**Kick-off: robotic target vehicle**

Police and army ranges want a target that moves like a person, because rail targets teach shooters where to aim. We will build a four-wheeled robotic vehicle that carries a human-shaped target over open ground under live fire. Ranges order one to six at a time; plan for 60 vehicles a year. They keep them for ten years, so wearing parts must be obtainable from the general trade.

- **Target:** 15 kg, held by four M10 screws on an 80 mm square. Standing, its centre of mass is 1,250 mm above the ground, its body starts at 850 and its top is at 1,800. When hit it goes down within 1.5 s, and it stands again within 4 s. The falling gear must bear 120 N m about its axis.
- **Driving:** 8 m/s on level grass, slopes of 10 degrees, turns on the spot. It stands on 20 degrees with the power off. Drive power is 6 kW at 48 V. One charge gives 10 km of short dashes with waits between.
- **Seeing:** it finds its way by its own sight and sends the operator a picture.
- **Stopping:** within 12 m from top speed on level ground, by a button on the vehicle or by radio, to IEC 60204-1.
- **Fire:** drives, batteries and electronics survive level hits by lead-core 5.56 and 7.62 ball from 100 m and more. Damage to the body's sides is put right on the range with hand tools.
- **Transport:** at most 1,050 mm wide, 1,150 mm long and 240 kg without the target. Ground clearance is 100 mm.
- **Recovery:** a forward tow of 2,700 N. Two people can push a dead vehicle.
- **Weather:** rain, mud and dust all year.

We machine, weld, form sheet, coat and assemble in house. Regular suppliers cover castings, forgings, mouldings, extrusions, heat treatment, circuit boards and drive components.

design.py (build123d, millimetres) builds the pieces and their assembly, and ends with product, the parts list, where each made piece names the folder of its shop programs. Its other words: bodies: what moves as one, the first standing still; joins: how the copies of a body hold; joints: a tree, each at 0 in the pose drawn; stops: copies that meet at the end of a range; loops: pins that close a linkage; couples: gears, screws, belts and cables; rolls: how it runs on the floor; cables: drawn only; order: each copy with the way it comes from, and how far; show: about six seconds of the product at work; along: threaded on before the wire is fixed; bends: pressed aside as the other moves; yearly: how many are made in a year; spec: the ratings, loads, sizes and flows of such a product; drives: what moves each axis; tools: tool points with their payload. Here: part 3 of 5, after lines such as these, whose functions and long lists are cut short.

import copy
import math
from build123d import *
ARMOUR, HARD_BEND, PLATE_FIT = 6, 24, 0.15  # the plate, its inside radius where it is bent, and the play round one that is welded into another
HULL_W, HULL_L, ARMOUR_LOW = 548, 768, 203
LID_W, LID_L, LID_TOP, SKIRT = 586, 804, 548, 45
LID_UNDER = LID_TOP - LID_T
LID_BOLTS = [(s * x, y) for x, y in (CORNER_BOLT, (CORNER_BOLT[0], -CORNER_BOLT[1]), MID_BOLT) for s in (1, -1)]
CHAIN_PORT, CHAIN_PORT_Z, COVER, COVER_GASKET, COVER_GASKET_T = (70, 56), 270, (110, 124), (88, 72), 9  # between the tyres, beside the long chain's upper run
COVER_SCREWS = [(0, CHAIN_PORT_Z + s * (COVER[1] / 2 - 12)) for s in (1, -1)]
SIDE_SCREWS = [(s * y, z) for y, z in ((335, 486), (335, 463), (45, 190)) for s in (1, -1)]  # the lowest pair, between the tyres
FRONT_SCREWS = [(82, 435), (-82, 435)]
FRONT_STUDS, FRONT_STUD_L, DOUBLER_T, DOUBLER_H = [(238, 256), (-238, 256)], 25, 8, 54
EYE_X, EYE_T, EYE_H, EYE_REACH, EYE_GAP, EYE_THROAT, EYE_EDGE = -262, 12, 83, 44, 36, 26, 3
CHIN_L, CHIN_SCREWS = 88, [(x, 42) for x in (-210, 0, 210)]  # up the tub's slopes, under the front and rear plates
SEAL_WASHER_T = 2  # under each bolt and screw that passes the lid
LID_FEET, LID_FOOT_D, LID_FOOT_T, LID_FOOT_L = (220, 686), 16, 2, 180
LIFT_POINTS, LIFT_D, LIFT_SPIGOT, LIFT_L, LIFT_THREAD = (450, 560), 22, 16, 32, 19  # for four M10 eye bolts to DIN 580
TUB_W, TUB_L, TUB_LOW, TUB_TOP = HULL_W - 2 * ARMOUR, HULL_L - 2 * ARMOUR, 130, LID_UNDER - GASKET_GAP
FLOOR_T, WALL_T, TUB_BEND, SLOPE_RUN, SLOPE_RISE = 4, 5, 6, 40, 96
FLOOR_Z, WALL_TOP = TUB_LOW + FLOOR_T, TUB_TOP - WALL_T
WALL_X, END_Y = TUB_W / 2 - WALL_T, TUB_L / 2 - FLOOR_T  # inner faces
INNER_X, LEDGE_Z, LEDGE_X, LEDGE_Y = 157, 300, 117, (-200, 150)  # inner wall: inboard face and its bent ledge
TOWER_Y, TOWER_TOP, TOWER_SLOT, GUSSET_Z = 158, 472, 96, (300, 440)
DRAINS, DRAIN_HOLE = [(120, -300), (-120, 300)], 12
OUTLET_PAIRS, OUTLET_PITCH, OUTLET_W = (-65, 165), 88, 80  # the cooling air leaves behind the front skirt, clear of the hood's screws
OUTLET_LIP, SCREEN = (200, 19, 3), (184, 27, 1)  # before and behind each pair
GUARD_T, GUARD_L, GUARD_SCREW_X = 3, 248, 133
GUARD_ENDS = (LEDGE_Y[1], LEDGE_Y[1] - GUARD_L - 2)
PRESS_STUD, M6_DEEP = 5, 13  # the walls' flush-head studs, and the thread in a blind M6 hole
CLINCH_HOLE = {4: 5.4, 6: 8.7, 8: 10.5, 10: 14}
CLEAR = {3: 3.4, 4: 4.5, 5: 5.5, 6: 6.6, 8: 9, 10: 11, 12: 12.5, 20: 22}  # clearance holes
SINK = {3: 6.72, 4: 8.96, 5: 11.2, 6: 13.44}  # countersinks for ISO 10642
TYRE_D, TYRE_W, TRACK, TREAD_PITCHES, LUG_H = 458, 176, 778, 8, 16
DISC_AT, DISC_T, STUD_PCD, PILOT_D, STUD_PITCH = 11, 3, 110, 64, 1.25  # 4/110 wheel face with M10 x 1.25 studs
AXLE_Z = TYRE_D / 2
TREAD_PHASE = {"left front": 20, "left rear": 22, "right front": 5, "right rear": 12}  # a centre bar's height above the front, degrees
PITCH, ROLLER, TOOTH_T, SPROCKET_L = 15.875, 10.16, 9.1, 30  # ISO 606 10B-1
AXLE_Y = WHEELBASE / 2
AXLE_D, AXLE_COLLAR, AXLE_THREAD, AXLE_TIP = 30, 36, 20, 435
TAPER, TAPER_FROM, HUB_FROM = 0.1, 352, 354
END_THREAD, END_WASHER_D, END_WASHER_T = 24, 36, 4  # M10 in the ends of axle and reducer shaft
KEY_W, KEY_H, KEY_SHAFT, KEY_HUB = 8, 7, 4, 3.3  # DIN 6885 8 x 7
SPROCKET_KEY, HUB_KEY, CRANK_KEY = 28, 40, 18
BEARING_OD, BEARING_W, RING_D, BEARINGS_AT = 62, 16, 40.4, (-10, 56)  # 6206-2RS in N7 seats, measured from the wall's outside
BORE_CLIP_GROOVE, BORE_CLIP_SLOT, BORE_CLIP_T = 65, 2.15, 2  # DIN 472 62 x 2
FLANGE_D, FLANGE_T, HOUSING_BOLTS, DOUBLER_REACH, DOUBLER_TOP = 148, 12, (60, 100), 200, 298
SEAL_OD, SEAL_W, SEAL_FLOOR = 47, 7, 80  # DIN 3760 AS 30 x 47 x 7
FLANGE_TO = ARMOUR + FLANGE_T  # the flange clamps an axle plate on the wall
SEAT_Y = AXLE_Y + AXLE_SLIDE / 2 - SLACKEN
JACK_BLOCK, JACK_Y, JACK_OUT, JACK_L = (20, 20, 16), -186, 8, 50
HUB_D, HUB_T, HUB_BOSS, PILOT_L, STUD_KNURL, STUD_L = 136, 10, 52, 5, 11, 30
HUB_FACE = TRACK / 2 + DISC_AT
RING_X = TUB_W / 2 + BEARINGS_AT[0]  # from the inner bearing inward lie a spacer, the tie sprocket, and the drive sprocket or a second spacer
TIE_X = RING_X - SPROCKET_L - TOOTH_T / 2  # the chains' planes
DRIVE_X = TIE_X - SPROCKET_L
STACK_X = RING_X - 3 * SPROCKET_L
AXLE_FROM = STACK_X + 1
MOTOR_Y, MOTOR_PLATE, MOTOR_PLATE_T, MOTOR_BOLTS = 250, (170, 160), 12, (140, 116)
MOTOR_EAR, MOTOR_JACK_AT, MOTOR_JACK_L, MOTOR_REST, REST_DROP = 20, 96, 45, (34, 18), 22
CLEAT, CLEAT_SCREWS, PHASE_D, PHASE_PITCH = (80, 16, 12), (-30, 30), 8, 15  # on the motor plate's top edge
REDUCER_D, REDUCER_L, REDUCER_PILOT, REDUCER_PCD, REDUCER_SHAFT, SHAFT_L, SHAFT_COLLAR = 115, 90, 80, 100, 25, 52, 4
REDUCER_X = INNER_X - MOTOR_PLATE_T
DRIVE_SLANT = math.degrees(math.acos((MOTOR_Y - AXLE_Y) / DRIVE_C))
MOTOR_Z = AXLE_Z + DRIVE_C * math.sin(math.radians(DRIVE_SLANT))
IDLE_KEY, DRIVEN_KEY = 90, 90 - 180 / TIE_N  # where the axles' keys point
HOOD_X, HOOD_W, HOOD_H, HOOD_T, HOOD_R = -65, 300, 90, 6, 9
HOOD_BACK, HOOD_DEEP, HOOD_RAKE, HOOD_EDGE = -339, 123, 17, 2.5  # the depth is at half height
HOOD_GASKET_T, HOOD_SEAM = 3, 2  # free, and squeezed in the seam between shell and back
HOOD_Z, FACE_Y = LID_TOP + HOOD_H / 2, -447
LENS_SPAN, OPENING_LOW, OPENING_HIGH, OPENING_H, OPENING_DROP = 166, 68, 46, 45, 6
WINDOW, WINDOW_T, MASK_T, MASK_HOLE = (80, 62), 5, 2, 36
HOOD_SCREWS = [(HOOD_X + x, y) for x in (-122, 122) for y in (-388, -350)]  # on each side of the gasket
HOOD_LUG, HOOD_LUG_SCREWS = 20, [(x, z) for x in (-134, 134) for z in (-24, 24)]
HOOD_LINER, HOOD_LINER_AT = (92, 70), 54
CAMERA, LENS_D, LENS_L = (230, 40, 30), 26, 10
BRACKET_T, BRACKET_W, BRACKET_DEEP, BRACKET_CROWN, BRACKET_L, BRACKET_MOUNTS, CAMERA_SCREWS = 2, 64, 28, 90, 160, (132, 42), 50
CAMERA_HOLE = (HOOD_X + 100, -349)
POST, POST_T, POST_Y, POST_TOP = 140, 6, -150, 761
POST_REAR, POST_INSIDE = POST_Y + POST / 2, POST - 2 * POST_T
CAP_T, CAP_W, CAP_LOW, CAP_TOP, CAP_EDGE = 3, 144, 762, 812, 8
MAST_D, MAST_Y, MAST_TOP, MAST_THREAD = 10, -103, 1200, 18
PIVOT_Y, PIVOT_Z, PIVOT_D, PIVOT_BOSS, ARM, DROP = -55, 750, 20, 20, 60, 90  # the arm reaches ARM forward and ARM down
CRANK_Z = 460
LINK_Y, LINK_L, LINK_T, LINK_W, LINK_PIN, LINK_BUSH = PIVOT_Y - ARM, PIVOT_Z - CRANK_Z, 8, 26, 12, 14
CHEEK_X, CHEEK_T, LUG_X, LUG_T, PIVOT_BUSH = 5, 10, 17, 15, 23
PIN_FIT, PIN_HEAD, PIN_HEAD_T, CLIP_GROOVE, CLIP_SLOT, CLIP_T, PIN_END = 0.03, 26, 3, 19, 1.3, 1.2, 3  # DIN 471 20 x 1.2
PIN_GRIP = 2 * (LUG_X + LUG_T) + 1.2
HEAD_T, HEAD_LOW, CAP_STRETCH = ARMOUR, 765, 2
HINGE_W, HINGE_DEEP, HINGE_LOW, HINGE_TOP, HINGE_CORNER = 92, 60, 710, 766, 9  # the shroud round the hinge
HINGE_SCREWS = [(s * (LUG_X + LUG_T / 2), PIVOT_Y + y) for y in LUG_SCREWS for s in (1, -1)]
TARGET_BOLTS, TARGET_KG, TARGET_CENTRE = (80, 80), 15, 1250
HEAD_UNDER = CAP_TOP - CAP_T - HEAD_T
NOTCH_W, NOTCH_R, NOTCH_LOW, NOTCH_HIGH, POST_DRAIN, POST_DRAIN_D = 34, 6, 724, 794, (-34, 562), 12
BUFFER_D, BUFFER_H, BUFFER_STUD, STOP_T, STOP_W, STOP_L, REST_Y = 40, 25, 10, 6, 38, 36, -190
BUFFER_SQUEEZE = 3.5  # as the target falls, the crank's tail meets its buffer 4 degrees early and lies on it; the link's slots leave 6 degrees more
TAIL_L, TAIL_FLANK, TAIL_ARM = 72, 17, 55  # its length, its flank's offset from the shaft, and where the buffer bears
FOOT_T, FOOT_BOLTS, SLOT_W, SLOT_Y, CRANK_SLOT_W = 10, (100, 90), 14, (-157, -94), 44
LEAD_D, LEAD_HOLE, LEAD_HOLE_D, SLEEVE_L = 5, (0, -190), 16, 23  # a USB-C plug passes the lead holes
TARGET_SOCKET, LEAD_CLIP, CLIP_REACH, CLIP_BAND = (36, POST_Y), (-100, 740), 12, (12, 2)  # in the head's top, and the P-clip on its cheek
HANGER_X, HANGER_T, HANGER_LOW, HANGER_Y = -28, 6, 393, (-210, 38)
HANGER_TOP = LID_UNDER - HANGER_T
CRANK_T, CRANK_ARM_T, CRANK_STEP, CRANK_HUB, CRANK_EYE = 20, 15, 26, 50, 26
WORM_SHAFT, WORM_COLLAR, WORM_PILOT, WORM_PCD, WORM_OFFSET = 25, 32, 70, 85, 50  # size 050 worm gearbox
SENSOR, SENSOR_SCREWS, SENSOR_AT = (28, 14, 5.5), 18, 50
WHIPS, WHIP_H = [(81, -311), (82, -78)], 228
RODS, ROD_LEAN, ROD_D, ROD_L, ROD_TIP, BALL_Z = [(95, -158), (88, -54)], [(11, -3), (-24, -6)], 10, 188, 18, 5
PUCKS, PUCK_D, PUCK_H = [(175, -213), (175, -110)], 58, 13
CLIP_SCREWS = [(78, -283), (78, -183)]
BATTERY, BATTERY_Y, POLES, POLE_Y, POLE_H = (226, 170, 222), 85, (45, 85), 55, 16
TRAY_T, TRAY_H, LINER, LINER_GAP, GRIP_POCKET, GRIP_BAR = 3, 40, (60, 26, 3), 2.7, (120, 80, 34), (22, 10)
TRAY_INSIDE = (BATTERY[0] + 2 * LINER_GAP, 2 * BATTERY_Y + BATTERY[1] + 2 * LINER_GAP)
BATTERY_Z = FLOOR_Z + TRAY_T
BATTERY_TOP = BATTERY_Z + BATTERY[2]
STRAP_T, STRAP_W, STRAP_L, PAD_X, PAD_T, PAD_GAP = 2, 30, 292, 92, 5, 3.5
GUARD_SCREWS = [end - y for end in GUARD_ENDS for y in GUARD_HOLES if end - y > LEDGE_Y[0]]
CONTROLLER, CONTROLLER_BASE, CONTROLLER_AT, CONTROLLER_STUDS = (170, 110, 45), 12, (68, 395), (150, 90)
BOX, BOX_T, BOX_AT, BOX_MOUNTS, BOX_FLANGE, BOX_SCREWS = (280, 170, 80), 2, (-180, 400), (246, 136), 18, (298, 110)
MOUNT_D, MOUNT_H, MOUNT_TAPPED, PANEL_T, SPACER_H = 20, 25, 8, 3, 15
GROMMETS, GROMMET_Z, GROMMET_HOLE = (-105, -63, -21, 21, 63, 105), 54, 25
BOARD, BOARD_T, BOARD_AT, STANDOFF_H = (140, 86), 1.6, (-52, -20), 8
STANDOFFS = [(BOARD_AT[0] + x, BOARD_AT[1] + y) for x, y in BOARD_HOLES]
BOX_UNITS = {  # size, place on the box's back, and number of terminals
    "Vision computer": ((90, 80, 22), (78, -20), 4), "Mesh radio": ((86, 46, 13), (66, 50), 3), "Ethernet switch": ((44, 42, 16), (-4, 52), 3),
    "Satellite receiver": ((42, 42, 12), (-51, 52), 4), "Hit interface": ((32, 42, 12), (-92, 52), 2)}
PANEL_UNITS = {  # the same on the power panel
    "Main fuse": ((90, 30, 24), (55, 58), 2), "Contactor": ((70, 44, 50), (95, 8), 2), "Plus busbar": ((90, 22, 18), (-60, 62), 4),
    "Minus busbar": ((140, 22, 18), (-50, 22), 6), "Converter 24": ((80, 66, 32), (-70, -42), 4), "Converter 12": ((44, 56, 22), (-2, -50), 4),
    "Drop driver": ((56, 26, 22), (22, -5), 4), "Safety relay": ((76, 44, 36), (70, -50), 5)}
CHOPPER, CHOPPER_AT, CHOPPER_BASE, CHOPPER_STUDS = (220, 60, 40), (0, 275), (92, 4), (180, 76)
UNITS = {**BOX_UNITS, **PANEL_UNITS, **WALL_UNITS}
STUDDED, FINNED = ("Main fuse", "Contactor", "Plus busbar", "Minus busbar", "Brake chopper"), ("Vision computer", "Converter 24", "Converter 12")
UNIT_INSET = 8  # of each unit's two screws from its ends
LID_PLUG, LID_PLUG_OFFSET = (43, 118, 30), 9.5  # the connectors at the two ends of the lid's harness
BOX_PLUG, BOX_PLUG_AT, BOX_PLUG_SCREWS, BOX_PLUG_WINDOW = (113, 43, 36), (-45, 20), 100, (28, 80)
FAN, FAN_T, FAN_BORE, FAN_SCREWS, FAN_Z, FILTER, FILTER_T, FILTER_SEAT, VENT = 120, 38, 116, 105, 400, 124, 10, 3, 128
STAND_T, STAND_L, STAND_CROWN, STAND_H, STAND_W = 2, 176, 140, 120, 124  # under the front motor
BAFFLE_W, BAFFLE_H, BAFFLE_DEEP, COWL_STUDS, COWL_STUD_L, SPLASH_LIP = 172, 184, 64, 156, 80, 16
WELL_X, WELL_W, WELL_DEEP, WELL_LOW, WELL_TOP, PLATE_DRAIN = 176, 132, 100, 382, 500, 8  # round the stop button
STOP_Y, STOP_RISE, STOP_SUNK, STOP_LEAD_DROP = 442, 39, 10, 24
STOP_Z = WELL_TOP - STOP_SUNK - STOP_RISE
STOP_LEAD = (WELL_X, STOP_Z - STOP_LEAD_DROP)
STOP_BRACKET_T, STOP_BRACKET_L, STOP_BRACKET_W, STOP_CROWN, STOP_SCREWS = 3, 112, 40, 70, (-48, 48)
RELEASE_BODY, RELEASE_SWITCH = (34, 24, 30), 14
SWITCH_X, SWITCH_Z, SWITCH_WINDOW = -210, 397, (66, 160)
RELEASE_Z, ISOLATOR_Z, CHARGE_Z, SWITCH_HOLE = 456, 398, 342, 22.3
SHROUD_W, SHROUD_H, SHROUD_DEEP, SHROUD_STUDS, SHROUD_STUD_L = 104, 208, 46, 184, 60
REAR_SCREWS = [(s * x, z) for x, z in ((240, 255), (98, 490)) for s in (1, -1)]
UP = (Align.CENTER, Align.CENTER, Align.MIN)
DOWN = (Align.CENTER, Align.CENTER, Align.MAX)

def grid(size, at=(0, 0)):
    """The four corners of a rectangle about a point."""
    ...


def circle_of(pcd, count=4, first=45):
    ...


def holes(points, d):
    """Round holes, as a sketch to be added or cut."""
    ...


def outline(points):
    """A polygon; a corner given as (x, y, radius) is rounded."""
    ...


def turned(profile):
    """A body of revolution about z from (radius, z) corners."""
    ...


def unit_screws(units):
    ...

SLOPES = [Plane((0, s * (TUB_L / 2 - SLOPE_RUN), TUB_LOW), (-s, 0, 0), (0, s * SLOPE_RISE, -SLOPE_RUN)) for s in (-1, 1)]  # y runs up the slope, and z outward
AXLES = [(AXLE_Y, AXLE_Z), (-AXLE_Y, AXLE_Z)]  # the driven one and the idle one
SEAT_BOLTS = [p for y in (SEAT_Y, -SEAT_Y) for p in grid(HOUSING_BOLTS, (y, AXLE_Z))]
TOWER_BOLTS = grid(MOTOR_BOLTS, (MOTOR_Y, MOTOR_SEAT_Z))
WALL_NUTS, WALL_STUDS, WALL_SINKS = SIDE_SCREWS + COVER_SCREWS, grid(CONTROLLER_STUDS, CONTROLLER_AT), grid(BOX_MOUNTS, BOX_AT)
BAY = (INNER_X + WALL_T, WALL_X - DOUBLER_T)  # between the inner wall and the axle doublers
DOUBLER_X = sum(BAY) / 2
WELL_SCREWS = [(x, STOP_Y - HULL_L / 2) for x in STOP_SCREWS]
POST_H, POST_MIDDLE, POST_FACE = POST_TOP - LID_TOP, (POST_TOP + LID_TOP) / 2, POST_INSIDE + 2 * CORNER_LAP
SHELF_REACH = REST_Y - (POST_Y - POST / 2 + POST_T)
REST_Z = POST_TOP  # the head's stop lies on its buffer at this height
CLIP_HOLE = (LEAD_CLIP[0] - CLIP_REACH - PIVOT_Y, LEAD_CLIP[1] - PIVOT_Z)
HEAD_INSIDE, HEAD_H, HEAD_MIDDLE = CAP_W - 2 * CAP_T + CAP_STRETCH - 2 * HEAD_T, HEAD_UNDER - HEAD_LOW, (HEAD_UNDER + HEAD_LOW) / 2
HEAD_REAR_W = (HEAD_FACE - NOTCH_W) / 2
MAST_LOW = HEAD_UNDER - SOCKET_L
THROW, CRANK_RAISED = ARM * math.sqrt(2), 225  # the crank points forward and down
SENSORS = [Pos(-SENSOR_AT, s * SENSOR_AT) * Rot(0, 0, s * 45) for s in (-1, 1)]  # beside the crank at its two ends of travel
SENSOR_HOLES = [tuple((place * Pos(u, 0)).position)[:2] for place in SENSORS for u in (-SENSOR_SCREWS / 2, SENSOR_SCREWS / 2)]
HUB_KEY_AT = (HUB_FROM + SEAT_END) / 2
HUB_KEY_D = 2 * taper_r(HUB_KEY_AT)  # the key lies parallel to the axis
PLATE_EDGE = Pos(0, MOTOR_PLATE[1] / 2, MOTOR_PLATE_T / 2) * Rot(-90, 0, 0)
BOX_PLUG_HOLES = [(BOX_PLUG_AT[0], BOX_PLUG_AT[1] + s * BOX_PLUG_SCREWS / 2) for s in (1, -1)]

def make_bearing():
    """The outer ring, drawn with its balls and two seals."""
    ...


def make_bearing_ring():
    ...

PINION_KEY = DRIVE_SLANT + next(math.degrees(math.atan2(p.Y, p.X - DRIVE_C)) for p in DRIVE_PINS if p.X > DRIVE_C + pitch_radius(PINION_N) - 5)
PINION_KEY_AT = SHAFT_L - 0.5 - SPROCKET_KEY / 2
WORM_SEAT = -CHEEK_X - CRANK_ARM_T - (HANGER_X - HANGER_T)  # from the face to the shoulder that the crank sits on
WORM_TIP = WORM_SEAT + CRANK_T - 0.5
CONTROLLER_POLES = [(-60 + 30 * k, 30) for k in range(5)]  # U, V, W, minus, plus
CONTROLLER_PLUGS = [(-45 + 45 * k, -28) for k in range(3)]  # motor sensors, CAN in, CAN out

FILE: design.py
def make_motor_controller():
    length, wide, high = CONTROLLER
    with BuildPart() as unit:
        with BuildSketch():
            RectangleRounded(length, wide, 5)
        extrude(amount=CONTROLLER_BASE)  # the base that gives its heat to the wall
        with BuildSketch(Plane.XY.offset(CONTROLLER_BASE)):
            RectangleRounded(length - 6, wide - 6, 8)
            with Locations(*grid((length, wide))):  # room for the nuts and their socket
                RectangleRounded(length - CONTROLLER_STUDS[0] + 18, wide - CONTROLLER_STUDS[1] + 18, 9, mode=Mode.SUBTRACT)
        extrude(amount=high - CONTROLLER_BASE)
        with Locations(*[(x, y, high) for x, y in CONTROLLER_POLES]):
            Cylinder(9, 3, align=UP)
            Cylinder(4, 13, align=UP)
        with Locations(*[(x, y, high) for x, y in CONTROLLER_PLUGS]):
            Box(24, 16, 12, align=UP)
        with Locations(*grid(CONTROLLER_STUDS)):
            Hole(CLEAR[PRESS_STUD] / 2)
    return unit.part


def terminals(name):
    """A unit's studs, or the mouths of its keyed sockets."""
    (length, wide, high), _, count = UNITS[name]
    if name in STUDDED:
        return [((k / (count - 1) - 0.5) * (length - 24), 0, high + 8) for k in range(count)]
    return [(((k + 0.5) / count - 0.5) * length, wide / 2 - 6 if name in FINNED else 0, high + 6) for k in range(count)]


def make_unit(name):
    """A cased unit with two tapped holes underneath and its terminals on top."""
    (length, wide, high), _, count = UNITS[name]
    with BuildPart() as unit:
        with BuildSketch():
            RectangleRounded(length, wide, 3)
        extrude(amount=high)
        if name in FINNED:
            with Locations((0, -12, high)):
                with GridLocations(9, 0, length // 10, 1):
                    Box(4, wide, 8, align=DOWN, mode=Mode.SUBTRACT)
        with Locations(*[(x, y, high) for x, y, _ in terminals(name)]):
            if name in STUDDED:
                Cylinder(8, 3, align=UP)
                Cylinder(4, 13, align=UP)
            else:
                Box(min(12, length / count - 3), 8, 6, align=UP)
        with Locations((length / 2 - UNIT_INSET, 0), (UNIT_INSET - length / 2, 0)):
            Cylinder(1.5 if name in BOX_UNITS else 2, 7, align=UP, mode=Mode.SUBTRACT)
    return unit.part


def make_brake_chopper():
    with BuildPart() as unit:
        with BuildSketch():
            RectangleRounded(CHOPPER[0], CHOPPER_BASE[0], 3)
            add(holes(grid(CHOPPER_STUDS), CLEAR[PRESS_STUD]), mode=Mode.SUBTRACT)
        extrude(amount=CHOPPER_BASE[1])
        with BuildSketch():
            RectangleRounded(*CHOPPER[:2], 3)
        extrude(amount=CHOPPER[2])
        with Locations(*[(x, y, CHOPPER[2]) for x, y, _ in terminals("Brake chopper")]):
            Cylinder(8, 3, align=UP)
            Cylinder(4, 13, align=UP)
    return unit.part


def make_phase_cleat():
    """One half of the clamp."""
    with BuildPart() as half:
        Box(*CLEAT, align=UP)
        with Locations(*[Pos(k * PHASE_PITCH, 0, CLEAT[2]) * Rot(90, 0, 0) for k in (-1, 0, 1)]):
            Hole(PHASE_D / 2)
        with Locations(*[(x, 0) for x in CLEAT_SCREWS]):
            Hole(CLEAR[6] / 2)
    return half.part


CLIP_R = LEAD_D / 2 + CLIP_BAND[1]


def make_lead_clip():
    """Its screw stands on z, and the lead runs along y."""
    with BuildPart() as clip:
        with BuildSketch(Plane.XZ):
            add(holes([(CLIP_REACH, CLIP_R)], 2 * CLIP_R))
            add(outline([(-6, 0), (CLIP_REACH, 0), (CLIP_REACH, CLIP_BAND[1]), (-6, CLIP_BAND[1])]))
            add(holes([(CLIP_REACH, CLIP_R)], LEAD_D), mode=Mode.SUBTRACT)
        extrude(amount=CLIP_BAND[0] / 2, both=True)
        Hole(CLEAR[4] / 2)
    return clip.part

def make_outlet_screen():
    with BuildPart() as screen:
        with BuildSketch():
            Rectangle(*SCREEN[:2])
            with Locations((0, 2)):
                with GridLocations(7, 7, 24, 3):
                    Rectangle(6, 6, mode=Mode.SUBTRACT)
        extrude(amount=SCREEN[2])
    return screen.part


def make_camera():
    with BuildPart() as camera:
        with BuildSketch():
            RectangleRounded(*CAMERA[:2], 10)
        extrude(amount=CAMERA[2])
        with Locations((LENS_SPAN / 2, 0, CAMERA[2]), (-LENS_SPAN / 2, 0, CAMERA[2])):
            add(turned([(0, 0), (LENS_D / 2, 0), (LENS_D / 2, LENS_L), (LENS_D / 2 - 2, LENS_L), (LENS_D / 2 - 5, LENS_L - 4), (0, LENS_L - 3)]))
        with Locations((CAMERA_SCREWS / 2, 0), (-CAMERA_SCREWS / 2, 0)):
            Cylinder(2, 8, align=UP, mode=Mode.SUBTRACT)
    return camera.part


def make_fan():
    """It draws at z = 0 and blows along +z."""
    with BuildPart() as fan:
        with BuildSketch():
            RectangleRounded(FAN, FAN, 6)
            Circle(FAN_BORE / 2, mode=Mode.SUBTRACT)
            add(holes(grid((FAN_SCREWS, FAN_SCREWS)), 4), mode=Mode.SUBTRACT)  # M4 inserts in both faces
        extrude(amount=FAN_T)
        with Locations((0, 0, 2)):
            Cylinder(27, FAN_T - 2, align=UP)
        for k in range(5):
            with Locations(Rot(0, 0, k * 360 / 5) * Pos(38, 0, FAN_T / 2 - 2) * Rot(40, 0, 0)):
                Box(34, 40, 1.6)
        with BuildSketch(Plane.XY.offset(FAN_T)):  # the struts that hold its motor
            with PolarLocations(0, 2, 0, 180):
                Rectangle(FAN - 2, 5)
        extrude(amount=-4.5)
    return fan.part


def make_fan_filter():
    """A finger guard with its mat, and a cover that snaps off to change the mat."""
    with BuildPart() as guard:
        with BuildSketch():
            RectangleRounded(FILTER, FILTER, 6)
        extrude(amount=FILTER_T)
        with BuildSketch(Plane.XY.offset(FILTER_T)):
            with GridLocations(0, 10, 1, 9):
                SlotOverall(FAN_SCREWS - 14, 7)
        extrude(amount=-2, mode=Mode.SUBTRACT)
        with Locations(*[(x, y, FILTER_T) for x, y in grid((FAN_SCREWS, FAN_SCREWS))]):
            CounterBoreHole(CLEAR[4] / 2, 4.5, FILTER_T - FILTER_SEAT)
    return guard.part


def make_drain_valve():
    """A duckbill in a grommet: water runs out, and none splashes in. The floor's top lies on z = 0."""
    hole = DRAIN_HOLE / 2
    with BuildPart() as valve:
        add(turned([(4, 1), (hole + 3, 1), (hole + 3, 0), (hole, 0), (hole, -FLOOR_T), (hole + 0.7, -FLOOR_T), (hole - 1, -FLOOR_T - 3), (1.5, -FLOOR_T - 12), (0.5, -FLOOR_T - 12), (4, -FLOOR_T - 3)]))
    return valve.part


def make_sensor():
    with BuildPart() as sensor:
        Box(*SENSOR, align=UP)
        with Locations((SENSOR_SCREWS / 2, 0, SENSOR[2]), (-SENSOR_SCREWS / 2, 0, SENSOR[2])):
            CounterSinkHole(CLEAR[3] / 2, SINK[3] / 2, counter_sink_angle=90)
    return sensor.part


def make_panel_head(collar, knob, high):
    """The front of a device for a 22.3 hole: knob, collar and the M22 neck that passes the panel at z = 0."""
    with BuildPart() as head:
        add(turned([(0, -13), (11, -13), (11, 0), (collar / 2, 0), (collar / 2, 11), (9, 11), (9, high - 19), (knob / 2, high - 19), (knob / 2, high, knob / 5), (0, high)]))
    return head.part


def make_release_handle():
    """A T-handle that is pulled out and turned to lock; the guard doesn't go back on until it is pushed in."""
    with BuildPart() as handle:
        add(turned([(0, -13), (11, -13), (11, 0), (15, 0), (15, 6), (5, 6), (5, 34), (0, 34)]))
        with Locations(Pos(0, 0, 34) * Rot(0, 90, 0)):
            Cylinder(7, 56)
    return handle.part


def make_panel_back(size, panel=FLOOR_T):
    """Its contact block, which screws on the neck behind the panel."""
    with BuildPart() as block:
        with Locations((0, 0, -panel)):
            Cylinder(15, 10, align=DOWN)
            with Locations((0, 0, -10)):
                Box(*size, align=DOWN)
            Cylinder(11, 10, align=DOWN, mode=Mode.SUBTRACT)
    return block.part


def make_release_switch():
    """The handle's rod forces its contacts open before the brakes begin to lift."""
    with BuildPart() as switch:
        with Locations((-RELEASE_BODY[0] / 2, 0, -FLOOR_T - 10)):
            Box(RELEASE_SWITCH, *RELEASE_BODY[1:], align=(Align.MAX, Align.CENTER, Align.MAX))
    return switch.part


def make_target_socket():
    """It is screwed into the head from below, and lies flush under the target's foot, which hides the plug."""
    with BuildPart() as socket:
        add(turned([(0, -15), (6, -15), (6, -4), (10, -4), (10, 0), (8, 0), (8, HEAD_T), (6, HEAD_T), (6, -3), (4.2, -3), (4.2, HEAD_T - 1), (0, HEAD_T - 1)]))
    return socket.part


def make_grommet():
    """Its inner lip is a cone, which is pushed through the hole."""
    hole = GROMMET_HOLE / 2
    with BuildPart() as grommet:
        add(turned([(9.5, 2), (hole + 3, 2, 1), (hole + 3, 0), (hole, 0), (hole, -BOX_T), (hole + 0.8, -BOX_T), (hole - 0.5, -BOX_T - 2), (9.5, -BOX_T - 2)]))
    return grommet.part


def make_lid_grommet():
    """A slit sleeve with its flange under z = 0. It is folded round the lead behind its plug, and its hole squeezes it shut."""
    r, bore = LEAD_HOLE_D / 2 + 0.6, LEAD_D / 2
    with BuildPart() as sleeve:
        add(turned([(bore, -2), (r + 1.2, -2, 0.8), (r + 1.2, 0), (r, 0), (r, SLEEVE_L - 1), (r - 1, SLEEVE_L), (bore, SLEEVE_L)]))
        Box(2 * r, 0.2, 4 * SLEEVE_L, align=(Align.MIN, Align.CENTER, Align.CENTER), mode=Mode.SUBTRACT)
    return sleeve.part


LID_PLUG_HOLES = [(-LID_PLUG_OFFSET, s * (CLIP_SCREWS[1][1] - CLIP_SCREWS[0][1]) / 2) for s in (1, -1)]


def make_lid_connector():
    """The lid's leads enter its two sides, and the harness leaves its face."""
    with BuildPart() as housing:
        with BuildSketch():
            RectangleRounded(*LID_PLUG[:2], 6)
        extrude(amount=LID_PLUG[2])
        with Locations(*LID_PLUG_HOLES):
            Cylinder(3, 12, align=UP, mode=Mode.SUBTRACT)
    return housing.part


def make_box_connector():
    """The socket, with the harness's plug latched on it."""
    length, wide, high = BOX_PLUG
    with BuildPart() as pair:
        with BuildSketch():
            RectangleRounded(length, wide, 4)
        extrude(amount=9)
        with BuildSketch(Plane.XY.offset(9)):
            RectangleRounded(length, wide - 6, 8)
        extrude(amount=high - 9)
        with Locations((0, 0, 14)):  # the lever
            Box(40, wide, 6)
        with Locations((BOX_PLUG_SCREWS / 2, 0), (-BOX_PLUG_SCREWS / 2, 0)):
            Cylinder(2, 8, align=UP, mode=Mode.SUBTRACT)
    return pair.part


# ================================================================ bought: fasteners, to their standards
HEX = {5: (8, 3.5), 6: (10, 4), 8: (13, 5.3), 10: (16, 6.4), 12: (18, 7.5), 20: (30, 12.5)}  # across flats, head height
KEY_AF = {3: 2, 4: 2.5, 5: 3, 6: 4, 8: 5, 10: 8}


def shank(d, length):
    lead = min(0.6, 0.12 * d)
    return [(0, -length), (d / 2 - lead, -length), (d / 2, lead - length), (d / 2, 0)]


def hexagon(flats, high):
    with BuildPart() as prism:
        with BuildSketch():
            RegularPolygon(flats / 2, 6, major_radius=False)
        extrude(amount=high)
        Cone(flats / 2 + 1.73 * high, 0.49 * flats, high, align=UP, mode=Mode.INTERSECT)
    return prism.part


def with_socket(profile, flats, top, deep):
    with BuildPart() as screw:
        add(turned(profile))
        with BuildSketch(Plane.XY.offset(top)):
            RegularPolygon(flats / 2, 6, major_radius=False)
        extrude(amount=-deep, mode=Mode.SUBTRACT)
    return screw.part


def make_hex_bolt(d, length):  # ISO 4017
    with BuildPart() as bolt:
        add(hexagon(*HEX[d]))
        add(turned([*shank(d, length), (0, 0)]))
    return bolt.part


def flanged_hexagon(across, high):
    with BuildPart() as head:
        add(hexagon(15, high))
        add(turned([(0, 0), (across / 2, 0), (across / 2, 1.5), (7.4, 3.1), (0, 3.1)]))
    return head.part


def make_flange_bolt(length):  # DIN 6921 M10
    with BuildPart() as bolt:
        add(flanged_hexagon(22.3, 9.2))
        add(turned([*shank(10, length), (0, 0)]))
    return bolt.part


def make_flange_nut():  # DIN 6923 M10
    with BuildPart() as nut:
        add(flanged_hexagon(21.8, 10))
        Hole(5)
    return nut.part


def make_wing_nut():  # DIN 315 M8
    wing = [(5, 3.7), (8, 3.7), (15.5, 10), (20, 18.4, 2), (13.6, 20.8, 2), (6.5, 10.4), (5, 10.4)]
    with BuildPart() as nut:
        Cone(8, 6.4, 10.4, align=UP)
        with BuildSketch(Plane.XZ):
            add(outline(wing))
            mirror(about=Plane.YZ)
        extrude(amount=1.6, both=True)
        Hole(4)
    return nut.part


def make_cap_screw(d, length):  # ISO 4762
    head = {6: 10, 8: 13, 10: 16}[d] / 2
    return with_socket([*shank(d, length), (head, 0), (head, 0.9 * d), (0.9 * head, d), (0, d)], {6: 5, 8: 6, 10: 8}[d], d, 0.55 * d)


def make_button_screw(d, length):  # ISO 7380
    head, high = {3: 5.7, 4: 7.6, 6: 10.5, 8: 14}[d] / 2, 0.55 * d
    return with_socket([*shank(d, length), (head, 0), (head, 0.15 * high), (0.9 * head, 0.42 * high), (0.7 * head, 0.78 * high), (0.46 * head, high), (0, high)], KEY_AF[d], high, 0.6 * high)


def make_flat_screw(d, length):  # ISO 10642
    return with_socket([*shank(d, length)[:-1], (d / 2, (d - SINK[d]) / 2), (SINK[d] / 2, 0), (0, 0)], KEY_AF[d], 0, 0.4 * d)


def make_set_screw(d, length):  # ISO 4026
    return with_socket([*shank(d, length), (0, 0)], d / 2, 0, d / 2)


def make_shoulder_screw(length):  # ISO 7379, 12 with M10
    return with_socket([*shank(10, 16)[:-1], (5, -3), (4, -3), (4, 0), (LINK_PIN / 2 - 0.01, 0), (LINK_PIN / 2 - 0.01, length), (9, length), (9, length + 8), (0, length + 8)], 6, length + 8, 5)


def make_nut(d, high, collar=0):  # ISO 4035, or ISO 10511 with its nylon collar
    with BuildPart() as nut:
        add(hexagon(HEX[d][0], high))
        if collar:
            with Locations((0, 0, high)):
                Cone(0.47 * HEX[d][0], 0.4 * HEX[d][0], collar, align=UP)
        Hole(d / 2)
    return nut.part


def make_washer(bore, outside, thick):
    with BuildPart() as washer:
        Cylinder(outside / 2, thick, align=UP)
        Hole(bore / 2)
    return washer.part


def make_clinch_nut(d):  # without the serrated ring and the undercut that the sheet flows into
    body, high = {4: (7.9, 2), 6: (11, 4), 8: (12.7, 5.5), 10: (17.4, 7.5)}[d]
    with BuildPart() as nut:
        add(turned([(d / 2, -0.9), (CLINCH_HOLE[d] / 2, -0.9), (CLINCH_HOLE[d] / 2, 0), (body / 2, 0), (body / 2, high), (d / 2, high)]))
    return nut.part


def make_spacer():
    with BuildPart() as spacer:
        add(hexagon(HEX[6][0], SPACER_H))
        Hole(3)
    return spacer.part


def make_weld_stud(length):
    with BuildPart() as stud:
        add(turned([(0, 0), (4.5, 0), (4.5, 1), (4, 1), (4, length - 0.7), (3.3, length), (0, length)]))
    return stud.part


def make_press_stud(length):  # without the flush head that the sheet flows round
    with BuildPart() as stud:
        Cylinder(PRESS_STUD / 2, length, align=UP)
        chamfer(stud.edges().sort_by(Axis.Z)[-1], 0.6)
    return stud.part


def make_circlip():  # DIN 471
    inner = CLIP_GROOVE / 2
    with BuildPart() as ring:
        with BuildSketch():
            with Locations((0, 0.5)):
                Circle(inner + 2.1)
            with Locations((0, -inner - 1)):
                RectangleRounded(11.6, 5.5, 1)
            Circle(inner, mode=Mode.SUBTRACT)
            Rectangle(3.6, 2 * inner, align=(Align.CENTER, Align.MAX), mode=Mode.SUBTRACT)
            add(holes([(3.8, -inner - 1.6), (-3.8, -inner - 1.6)], 2), mode=Mode.SUBTRACT)
        extrude(amount=CLIP_T)
    return ring.part


# ================================================================ where every copy lies
def facing(x_dir, z_dir):
    return lambda x, y, z: Plane((x, y, z), x_dir, z_dir).location


outward, inward = facing((0, 1, 0), (1, 0, 0)), facing((0, -1, 0), (-1, 0, 0))  # as seen on the left side
forward, rearward, downward = facing((1, 0, 0), (0, -1, 0)), facing((-1, 0, 0), (0, 1, 0)), facing((1, 0, 0), (0, 0, -1))
FLIP, RADIAL = Rot(180, 0, 0), Rot(0, 90, 0)
LEFT, RIGHT = Location(), Rot(0, 0, 180)  # the right side is the left side turned half round
WHEELS = ["left rear", "left front", "right front", "right rear"]  # in the order of the axles' copies; the first of each side is driven


def both(*places):
    return [side * place for side in (LEFT, RIGHT) for place in places]


def on_axles(x, *places):
    """Places that turn with each axle: z outward from x, +x towards its key."""
    return both(*[outward(x, *axle) * Rot(0, 0, key) * place for axle, key in zip(AXLES, (DRIVEN_KEY, IDLE_KEY)) for place in places or [Location()]])


def on(frame, points, z=0, turn=Location()):
    return [frame * Pos(x, y, z) * turn for x, y in points]


MOTOR = outward(REDUCER_X, MOTOR_Y, MOTOR_Z)
OUTPUT = MOTOR * Rot(0, 0, PINION_KEY)
PINION = OUTPUT * Pos(0, 0, DRIVE_X - REDUCER_X) * FLIP
IN_KEYWAY = Pos(AXLE_D / 2 - KEY_SHAFT, 0) * RADIAL
HOOD = forward(HOOD_X, HOOD_BACK, HOOD_Z)
HOOD_REAR = HOOD * Pos(0, 0, -HOOD_SEAM)  # the inner face of its back
FACE_AT, OPENINGS = HOOD_BACK - FACE_Y - ARMOUR, [(LENS_SPAN / 2, -OPENING_DROP), (-LENS_SPAN / 2, -OPENING_DROP)]
WORM = outward(HANGER_X - HANGER_T, PIVOT_Y, CRANK_Z)
CRANK = WORM * Rot(0, 0, CRANK_RAISED)
TAIL_BUFFER = Pos(HANGER_X + SHELF_REACH, PIVOT_Y + TAIL_ARM, CRANK_Z - TAIL_FLANK + BUFFER_SQUEEZE - BUFFER_H) * Rot(0, 0, -90)
BOX_FRAME = inward(WALL_X - MOUNT_H, *BOX_AT)
PANEL_FRAME = RIGHT * inward(WALL_X - SPACER_H, *BOX_AT)
CONTROLLER_FRAME = inward(WALL_X, *CONTROLLER_AT)
ROD_FRAMES = [Pos(x, y, LID_TOP + BALL_Z) * Rot(*lean, 0) for (x, y), lean in zip(RODS, ROD_LEAN)]
WALL_OUT = outward(TUB_W / 2, 0, 0)
LINER_Z = FLOOR_Z + TRAY_H - 2 - LINER[1] / 2
CHINS = [slope.location for slope in SLOPES]
INTAKE, STAND_TOP = rearward(0, TUB_L / 2, FAN_Z), Pos(0, -MOTOR_Y, FLOOR_Z + STAND_H)
JACK_X = TUB_W / 2 + ARMOUR + JACK_OUT
SHROUD_AT = [(SWITCH_X, SWITCH_Z + s * SHROUD_STUDS / 2) for s in (1, -1)]
COWL_AT = [(0, FAN_Z + s * COWL_STUDS / 2) for s in (1, -1)]
CLEAT_FRAME, CHOPPER_FRAME, WELL_FLOOR = MOTOR * PLATE_EDGE, forward(CHOPPER_AT[0], END_Y, CHOPPER_AT[1]), Pos(WELL_X, HULL_L / 2, WELL_LOW)
CLIP_FRAME = outward(CHEEK_X + CHEEK_T, PIVOT_Y, PIVOT_Z) * Pos(*CLIP_HOLE)

AT = {
    "Floor pan": [Location()], "Side wall": both(outward(WALL_X, 0, 0)), "Inner wall": both(outward(INNER_X, 0, 0)), "Top rim": [Pos(0, 0, WALL_TOP)],
    "Lid boss": on(LEFT, LID_BOLTS, WALL_TOP), "Battery tray": [Pos(0, 0, FLOOR_Z)], "Lid gasket": [Pos(0, 0, TUB_TOP)],
    "Stud doubler": [rearward(s * DOUBLER_X, -END_Y, FRONT_STUDS[0][1]) * Rot(0, 0, turn) for s, turn in ((1, 180), (-1, 0))],
    "Axle doubler": both(outward(BAY[1], SEAT_Y, AXLE_Z), inward(WALL_X, -SEAT_Y, AXLE_Z)), "Tower gusset": both(rearward((BAY[0] + WALL_X) / 2, TOWER_Y, sum(GUSSET_Z) / 2)),
    "Motor rest": both(Pos(INNER_X - MOTOR_REST[1] / 2, END_Y - MOTOR_REST[0] / 2, MOTOR_Z - REST_DROP - DOUBLER_T) * Rot(0, 0, 90)),
    "Fan stand": [STAND_TOP * Pos(0, 0, -STAND_H)], "Drain valve": on(LEFT, DRAINS, FLOOR_Z),
    "Wall nut": both(*[inward(WALL_X, y, z) for y, z in WALL_NUTS]),
    "Pan nut": [rearward(x, -END_Y, z) for x, z in FRONT_SCREWS] + [forward(x, END_Y, z) for x, z in REAR_SCREWS],
    "Chin nut": [place for chin in CHINS for place in on(chin, CHIN_SCREWS, -FLOOR_T, FLIP)],
    "Housing nut": both(*[inward(BAY[1], y, z) for y, z in SEAT_BOLTS]), "Tower nut": both(*[outward(BAY[0], y, z) for y, z in TOWER_BOLTS]),
    "Ledge nut": both(*[downward(GUARD_SCREW_X, y, LEDGE_Z - WALL_T) for y in GUARD_SCREWS]),
    # axles
    "Axle housing": both(*on(WALL_OUT, AXLES)), "Shaft seal": both(*on(WALL_OUT, AXLES, SEAL_FLOOR, FLIP)), "Housing bolt": both(*on(WALL_OUT, SEAT_BOLTS, FLANGE_TO)),
    "Inner bearing": both(*on(WALL_OUT, AXLES, BEARINGS_AT[0])), "Outer bearing": both(*on(WALL_OUT, AXLES, BEARINGS_AT[1])),
    "Inner bearing ring": on_axles(RING_X), "Outer bearing ring": on_axles(TUB_W / 2 + BEARINGS_AT[1]), "Bore clip": both(*on(WALL_OUT, AXLES, BEARINGS_AT[0] - BORE_CLIP_T)),
    "Axle": on_axles(AXLE_FROM), "Axle spacer": on_axles(RING_X - SPROCKET_L) + on_axles(STACK_X)[1::2],
    "Sprocket key": on_axles(STACK_X + 1.5 * SPROCKET_L, IN_KEYWAY) + on_axles(STACK_X + 0.5 * SPROCKET_L, IN_KEYWAY)[::2],
    "Tie sprocket": on_axles(TIE_X, FLIP), "Drive sprocket": on_axles(DRIVE_X, FLIP)[::2], "End washer": on_axles(STACK_X, FLIP), "End screw": on_axles(STACK_X - END_WASHER_T, FLIP),
    "Tie chain": both(outward(TIE_X, -AXLE_Y, AXLE_Z)), "Drive chain": both(outward(DRIVE_X, AXLE_Y, AXLE_Z) * Rot(0, 0, DRIVE_SLANT)),
    "Jack block": both(rearward(JACK_X, JACK_Y - JACK_BLOCK[1] / 2, AXLE_Z)), "Jack screw": both(rearward(JACK_X, FLANGE_D / 2 - AXLE_Y + JACK_L, AXLE_Z)),
    "Chain guard": both(*[Pos(GUARD_SCREW_X, y, LEDGE_Z) for y in GUARD_ENDS]),
    "Guard screw": both(*[Pos(GUARD_SCREW_X, y, LEDGE_Z + GUARD_T) for y in GUARD_SCREWS if abs(y) != BATTERY_Y]),
    # gearmotors
    "Reducer": both(MOTOR), "Reducer shaft": both(OUTPUT), "Motor": both(MOTOR), "Motor rotor": both(MOTOR), "Motor brake": both(MOTOR), "Motor encoder": both(MOTOR),
    "Motor plate": both(MOTOR), "Reducer screw": both(*on(MOTOR, circle_of(REDUCER_PCD), MOTOR_PLATE_T)),
    "Pinion": both(PINION), "Pinion key": both(OUTPUT * Pos(REDUCER_SHAFT / 2 - KEY_SHAFT, 0, PINION_KEY_AT) * RADIAL),
    "Pinion spacer": both(OUTPUT * Pos(0, 0, SHAFT_COLLAR)), "Pinion washer": both(OUTPUT * Pos(0, 0, STACK_X + SPROCKET_L - REDUCER_X)),
    "Pinion screw": both(OUTPUT * Pos(0, 0, STACK_X + SPROCKET_L + END_WASHER_T - REDUCER_X)), "Motor bolt": both(*[inward(REDUCER_X, y, z) for y, z in TOWER_BOLTS]),
    "Motor jack screw": both(Pos(REDUCER_X + MOTOR_PLATE_T / 2, MOTOR_Y + MOTOR_JACK_AT, MOTOR_Z - REST_DROP + MOTOR_JACK_L)),
    "Phase cleat": both(CLEAT_FRAME, CLEAT_FRAME * Pos(0, 0, 2 * CLEAT[2]) * FLIP), "Cleat screw": both(*on(CLEAT_FRAME, [(x, 0) for x in CLEAT_SCREWS], 2 * CLEAT[2])),
    # wheels
    "Hub": on_axles(HUB_FROM), "Hub key": on_axles(HUB_KEY_AT, Pos(HUB_KEY_D / 2 - KEY_SHAFT, 0) * RADIAL), "Wheel stud": on_axles(HUB_FACE, *on(LEFT, circle_of(STUD_PCD))),
    "Axle washer": on_axles(HUB_FACE + PILOT_L), "Axle nut": on_axles(HUB_FACE + PILOT_L + 3), "Wheel nut": on_axles(HUB_FACE + DISC_T, *on(LEFT, circle_of(STUD_PCD))),
    "Rim": [place * Rot(0, 0, turn) for place, turn in zip(on_axles(TRACK / 2), (90, 0, 180, 270))],
    "Tyre": [outward(*place.position) * Rot(0, 0, 180 - TREAD_PHASE[wheel]) for place, wheel in zip(on_axles(TRACK / 2), WHEELS)],
    # armour
    "Front plate": [forward(0, -TUB_L / 2, 0)], "Rear plate": [forward(0, HULL_L / 2, 0)], "Side plate": both(WALL_OUT),
    "Driven axle plate": both(WALL_OUT), "Idle axle plate": both(inward(HULL_W / 2, 0, 0)),
    "Chain cover": both(outward(HULL_W / 2, 0, CHAIN_PORT_Z)), "Cover gasket": both(inward(HULL_W / 2, 0, CHAIN_PORT_Z)), "Cover screw": both(*on(WALL_OUT, COVER_SCREWS, 2 * ARMOUR)),
    "Tow eye": [inward(EYE_X + EYE_T / 2, -HULL_L / 2, ARMOUR_LOW + EYE_H / 2)],
    "Front stud": [rearward(x, -TUB_L / 2, z) for x, z in FRONT_STUDS],
    "Front washer": [rearward(x, DOUBLER_T - END_Y, z) for x, z in FRONT_STUDS], "Front nut": [rearward(x, DOUBLER_T + 2 - END_Y, z) for x, z in FRONT_STUDS],
    "Front screw": [forward(x, -HULL_L / 2, z) for x, z in FRONT_SCREWS], "Side screw": both(*on(WALL_OUT, SIDE_SCREWS, ARMOUR)),
    "Rear screw": [rearward(x, HULL_L / 2, z) for x, z in REAR_SCREWS], "Chin plate": CHINS, "Chin screw": [place for chin in CHINS for place in on(chin, CHIN_SCREWS, ARMOUR)],
    "Vent baffle": [forward(0, HULL_L / 2 + BAFFLE_DEEP, FAN_Z)], "Baffle roof": [Pos(0, HULL_L / 2, FAN_Z + BAFFLE_H / 2)], "Splash lip": [Pos(0, HULL_L / 2, FAN_Z - BAFFLE_H / 2)],
    "Switch guard": [forward(SWITCH_X, HULL_L / 2 + SHROUD_DEEP, SWITCH_Z)], "Guard end": [Pos(SWITCH_X, HULL_L / 2, SWITCH_Z + z) for z in (SHROUD_H / 2 - ARMOUR, -SHROUD_H / 2)],
    "Guard stud": [rearward(x, HULL_L / 2, z) for x, z in SHROUD_AT], "Cowl stud": [rearward(x, HULL_L / 2, z) for x, z in COWL_AT],
    "Wing nut": [rearward(x, HULL_L / 2 + deep, z) for deep, studs in ((SHROUD_DEEP, SHROUD_AT), (BAFFLE_DEEP, COWL_AT)) for x, z in studs],
    "Stop well": [forward(WELL_X, HULL_L / 2 + WELL_DEEP, (WELL_LOW + WELL_TOP) / 2)], "Well floor": [WELL_FLOOR],
    "Stop bracket": [Pos(WELL_X, STOP_Y, WELL_LOW + ARMOUR)], "Stop bracket screw": on(WELL_FLOOR, WELL_SCREWS, ARMOUR + STOP_BRACKET_T),
    "Outlet screen": [rearward(x, -END_Y, WALL_TOP - SCREEN[1] / 2) for x in OUTLET_PAIRS],
    # electrics in the tub
    "Battery": on(LEFT, [(0, -BATTERY_Y), (0, BATTERY_Y)], BATTERY_Z), "Battery strap": on(LEFT, [(0, -BATTERY_Y), (0, BATTERY_Y)], LEDGE_Z + GUARD_T),
    "Tray liner": both(forward(0, TRAY_INSIDE[1] / 2, LINER_Z), *[inward(TRAY_INSIDE[0] / 2, y, LINER_Z) for y in (BATTERY_Y, -BATTERY_Y)]),
    "Battery pad": on(LEFT, [(x, y) for y in (-BATTERY_Y, BATTERY_Y) for x in (PAD_X, -PAD_X)], BATTERY_TOP),
    "Strap screw": on(LEFT, grid((2 * GUARD_SCREW_X, 2 * BATTERY_Y)), LEDGE_Z + GUARD_T + STRAP_T),
    "Motor controller": both(CONTROLLER_FRAME), "Controller stud": both(*on(WALL_OUT, WALL_STUDS, 0, FLIP)),
    "Controller nut": both(*on(CONTROLLER_FRAME, grid(CONTROLLER_STUDS), CONTROLLER_BASE)), "Wall screw": both(*on(WALL_OUT, WALL_SINKS)),
    "Electronics box": [BOX_FRAME], "Box mount": on(BOX_FRAME, grid(BOX_MOUNTS), -MOUNT_H), "Box mount screw": on(BOX_FRAME, grid(BOX_MOUNTS), BOX_T),
    "Box nut": on(BOX_FRAME, grid(BOX_SCREWS), BOX[2] - BOX_T, FLIP), "Box lid": [BOX_FRAME * Pos(0, 0, BOX[2])], "Box lid screw": on(BOX_FRAME, grid(BOX_SCREWS), BOX[2] + BOX_T),
    "Box connector": on(BOX_FRAME, [BOX_PLUG_AT], BOX[2] + BOX_T, Rot(0, 0, 90)), "Connector screw": on(BOX_FRAME, BOX_PLUG_HOLES, BOX[2], FLIP),
    "Grommet": on(BOX_FRAME, [(x, BOX[1] / 2) for x in GROMMETS], GROMMET_Z, Rot(-90, 0, 0)),
    "Board standoff": on(BOX_FRAME, STANDOFFS), "Control board": on(BOX_FRAME, [BOARD_AT], STANDOFF_H), "Board screw": on(BOX_FRAME, STANDOFFS, STANDOFF_H + BOARD_T),
    **{name: on(BOX_FRAME, [place], BOX_T) for name, (_, place, _) in BOX_UNITS.items()}, "Box unit screw": on(BOX_FRAME, unit_screws(BOX_UNITS), 0, FLIP),
    "Power panel": [PANEL_FRAME], "Panel spacer": on(PANEL_FRAME, grid(BOX_MOUNTS), -SPACER_H), "Panel screw": on(PANEL_FRAME, grid(BOX_MOUNTS), PANEL_T),

    **{name: on(PANEL_FRAME, [place], PANEL_T) for name, (_, place, _) in PANEL_UNITS.items()}, "Panel unit screw": on(PANEL_FRAME, unit_screws(PANEL_UNITS), 0, FLIP),
    "Brake chopper": [CHOPPER_FRAME], "Chopper stud": on(CHOPPER_FRAME, grid(CHOPPER_STUDS), -FLOOR_T), "Chopper nut": on(CHOPPER_FRAME, grid(CHOPPER_STUDS), CHOPPER_BASE[1]),
    "Fan": [forward(0, END_Y, FAN_Z), STAND_TOP * Pos(0, 0, -STAND_T - FAN_T)], "Fan filter": [INTAKE],
    "Fan screw": on(INTAKE, grid((FAN_SCREWS, FAN_SCREWS)), FILTER_SEAT), "Stand screw": on(STAND_TOP, grid((FAN_SCREWS, FAN_SCREWS))),
    **{name: [rearward(SWITCH_X, TUB_L / 2, z)] for z, parts in ((RELEASE_Z, ("Release handle", "Release body", "Release switch")), (ISOLATOR_Z, ("Isolator knob", "Isolator body")),
                                                               (CHARGE_Z, ("Charge socket", "Charge socket back"))) for name in parts},
    **{name: [Pos(WELL_X, STOP_Y, STOP_Z)] for name in ("Stop button", "Stop contacts")}, "Stop grommet": [rearward(STOP_LEAD[0], END_Y, STOP_LEAD[1])],
    # lid
    "Lid plate": [Pos(0, 0, LID_UNDER)], "Front skirt": [forward(0, ARMOUR - LID_L / 2, LID_TOP)], "Rear skirt": [forward(0, LID_L / 2, LID_TOP)],
    "Side skirt": both(outward(LID_W / 2 - ARMOUR, 0, LID_TOP)), "Lid washer": on(LEFT, LID_BOLTS, LID_TOP), "Lid bolt": on(LEFT, LID_BOLTS, LID_TOP + SEAL_WASHER_T),
    "Whip antenna": on(LEFT, WHIPS, LID_TOP), "Rod antenna base": on(LEFT, RODS, LID_TOP), "Blue rod antenna": ROD_FRAMES[:1], "White rod antenna": ROD_FRAMES[1:], "Rod antenna cap": ROD_FRAMES,
    "Satellite antenna": on(LEFT, PUCKS, LID_TOP, Rot(0, 0, 25)), "Antenna nut": on(LEFT, WHIPS + RODS + PUCKS, LID_UNDER, FLIP),
    "Lid grommet": [Pos(*CAMERA_HOLE, LID_UNDER), Pos(*LEAD_HOLE, HANGER_TOP)], "Clip washer": on(LEFT, CLIP_SCREWS, LID_TOP),
    "Clip screw": on(LEFT, CLIP_SCREWS, LID_TOP + SEAL_WASHER_T), "Lid connector": [downward(CLIP_SCREWS[0][0] + LID_PLUG_OFFSET, (CLIP_SCREWS[0][1] + CLIP_SCREWS[1][1]) / 2, LID_UNDER)],
    "Outlet lip": [forward(x, OUTLET_LIP[2] - HULL_L / 2, LID_UNDER) for x in OUTLET_PAIRS],
    "Lid foot": on(LEFT, grid(LID_FEET), LID_UNDER - LID_FOOT_L), "Lifting socket": on(LEFT, grid(LIFT_POINTS), LID_TOP), "Socket plug": on(LEFT, grid(LIFT_POINTS), LID_TOP),
    # hood
    "Hood shell": [HOOD], "Face plate": [HOOD * Pos(0, 0, FACE_AT)], "Hood lug": on(HOOD, [(x, 0) for x, _ in HOOD_LUG_SCREWS[::2]], -HOOD_SEAM),
    "Hood back": [HOOD_REAR * Pos(0, 0, -ARMOUR)], "Hood gasket": [HOOD_REAR],
    "Hood liner": on(HOOD, [(HOOD_W / 2 - HOOD_T - ARMOUR, 0), (HOOD_T - HOOD_W / 2, 0)], HOOD_LINER_AT, RADIAL),
    "Window gasket": on(HOOD, OPENINGS, FACE_AT - MASK_T), "Window": on(HOOD, OPENINGS, FACE_AT - MASK_T - WINDOW_T),
    "Hood back screw": on(HOOD_REAR, HOOD_LUG_SCREWS, -ARMOUR, FLIP), "Hood screw": on(LEFT, HOOD_SCREWS, LID_UNDER, FLIP),
    "Camera mount": on(HOOD_REAR, grid(BRACKET_MOUNTS)), "Camera mount screw": on(HOOD_REAR, grid(BRACKET_MOUNTS), -ARMOUR, FLIP),
    "Camera bracket": [HOOD_REAR * Pos(0, 0, MOUNT_H)], "Bracket screw": on(HOOD_REAR, grid(BRACKET_MOUNTS), MOUNT_H + BRACKET_T),
    "Stereo camera": [HOOD_REAR * Pos(0, 0, MOUNT_H + BRACKET_DEEP)], "Camera screw": on(HOOD_REAR, [(CAMERA_SCREWS / 2, 0), (-CAMERA_SCREWS / 2, 0)], MOUNT_H + BRACKET_DEEP - BRACKET_T, FLIP),
    # post and drop
    "Post front": [rearward(0, POST_REAR - POST, POST_MIDDLE)], "Post rear": [forward(0, POST_REAR, POST_MIDDLE)],
    "Post side": [outward(POST_INSIDE / 2, POST_Y, POST_MIDDLE), inward(-POST_INSIDE / 2, POST_Y, POST_MIDDLE)],
    "Post foot": [Pos(0, POST_Y, LID_TOP)], "Post bolt": on(LEFT, grid(FOOT_BOLTS, (0, POST_Y)), HANGER_TOP, FLIP),
    "Pivot lug": [outward(x, PIVOT_Y, PIVOT_Z) for x in (LUG_X, -LUG_X - LUG_T)], "Pivot bush": [inward(LUG_X, PIVOT_Y, PIVOT_Z), outward(-LUG_X, PIVOT_Y, PIVOT_Z)],
    "Hinge shroud": [forward(0, POST_REAR + HINGE_DEEP, (HINGE_LOW + HINGE_TOP) / 2)], "Shroud floor": [Pos(0, POST_REAR, HINGE_LOW)], "Shroud screw": on(LEFT, HINGE_SCREWS, HINGE_LOW, FLIP),
    "Buffer shelf": [Pos(0, REST_Y, REST_Z - BUFFER_H - STOP_T), TAIL_BUFFER * Pos(0, 0, -STOP_T)], "Buffer": [Pos(0, REST_Y, REST_Z - BUFFER_H), TAIL_BUFFER],
    "Link boot": [Pos(0, LINK_Y, LID_TOP)], "Target socket": [Pos(*TARGET_SOCKET, HEAD_UNDER)], "Lead clip": [CLIP_FRAME], "Lead clip screw": [CLIP_FRAME * Pos(0, 0, CLIP_BAND[1])],
    "Head pan": [downward(0, POST_Y, CAP_TOP - CAP_T)], "Head cheek": [outward(x, PIVOT_Y, PIVOT_Z) for x in (CHEEK_X, -CHEEK_X - CHEEK_T)],
    "Head front": [forward(0, POST_Y - HEAD_INSIDE / 2, HEAD_MIDDLE)], "Head side": [outward(HEAD_INSIDE / 2, POST_Y, HEAD_MIDDLE), inward(-HEAD_INSIDE / 2, POST_Y, HEAD_MIDDLE)],
    "Head rear": [rearward(s * (NOTCH_W + HEAD_REAR_W) / 2, POST_Y + HEAD_INSIDE / 2, HEAD_MIDDLE) for s in (1, -1)],
    "Stop plate": [Pos(0, REST_Y, REST_Z)], "Head socket": on(LEFT, [(0, MAST_Y), *grid(TARGET_BOLTS, (0, POST_Y))], MAST_LOW),
    "Mast": [Pos(0, MAST_Y, MAST_LOW)], "Post cap": [Pos(0, POST_Y, CAP_LOW)],
    "Pivot pin": [inward(PIN_GRIP / 2, PIVOT_Y, PIVOT_Z)], "Circlip": [inward(-PIN_GRIP / 2, PIVOT_Y, PIVOT_Z)],
    "Pin set screw": [Pos(s * (CHEEK_X + CHEEK_T / 2), PIVOT_Y, PIVOT_Z + (PIVOT_D - PIN_FIT) / 2 + 10) for s in (1, -1)],
    "Link": [outward(-LINK_T / 2, LINK_Y, CRANK_Z - ARM)], "Link bush": [inward(-LINK_T / 2, LINK_Y, z - ARM) for z in (PIVOT_Z, CRANK_Z)],
    "Head pin": [outward(-CHEEK_X - CHEEK_T, LINK_Y, PIVOT_Z - ARM)], "Head pin nut": [inward(-CHEEK_X - CHEEK_T, LINK_Y, PIVOT_Z - ARM)], "Crank pin": [outward(-CHEEK_X, LINK_Y, CRANK_Z - ARM)],
    "Hanger top": [Pos(0, 0, HANGER_TOP)], "Hanger": [WORM], "Drop gearmotor": [WORM], "Drop brake": [WORM], "Drop shaft": [CRANK], "Gearmotor screw": on(WORM, circle_of(WORM_PCD), HANGER_T),
    "Crank": [CRANK * Pos(0, 0, WORM_SEAT)], "Crank key": [CRANK * Pos(WORM_SHAFT / 2 - KEY_SHAFT, 0, WORM_TIP - CRANK_KEY / 2) * RADIAL],
    "Crank washer": [CRANK * Pos(0, 0, WORM_SEAT + CRANK_T)], "Crank screw": [CRANK * Pos(0, 0, WORM_SEAT + CRANK_T + 4)],
    "Drop sensor": [WORM * Pos(0, 0, HANGER_T) * place for place in SENSORS], "Sensor screw": on(WORM, SENSOR_HOLES, HANGER_T + SENSOR[2]),
}


def placed(name, piece):
    return [place * piece for place in AT[name]]


if __name__ == "__main__":
    bearing, ring, end_washer, end_screw = make_bearing(), make_bearing_ring(), make_washer(10.5, END_WASHER_D, END_WASHER_T), make_hex_bolt(10, 25)
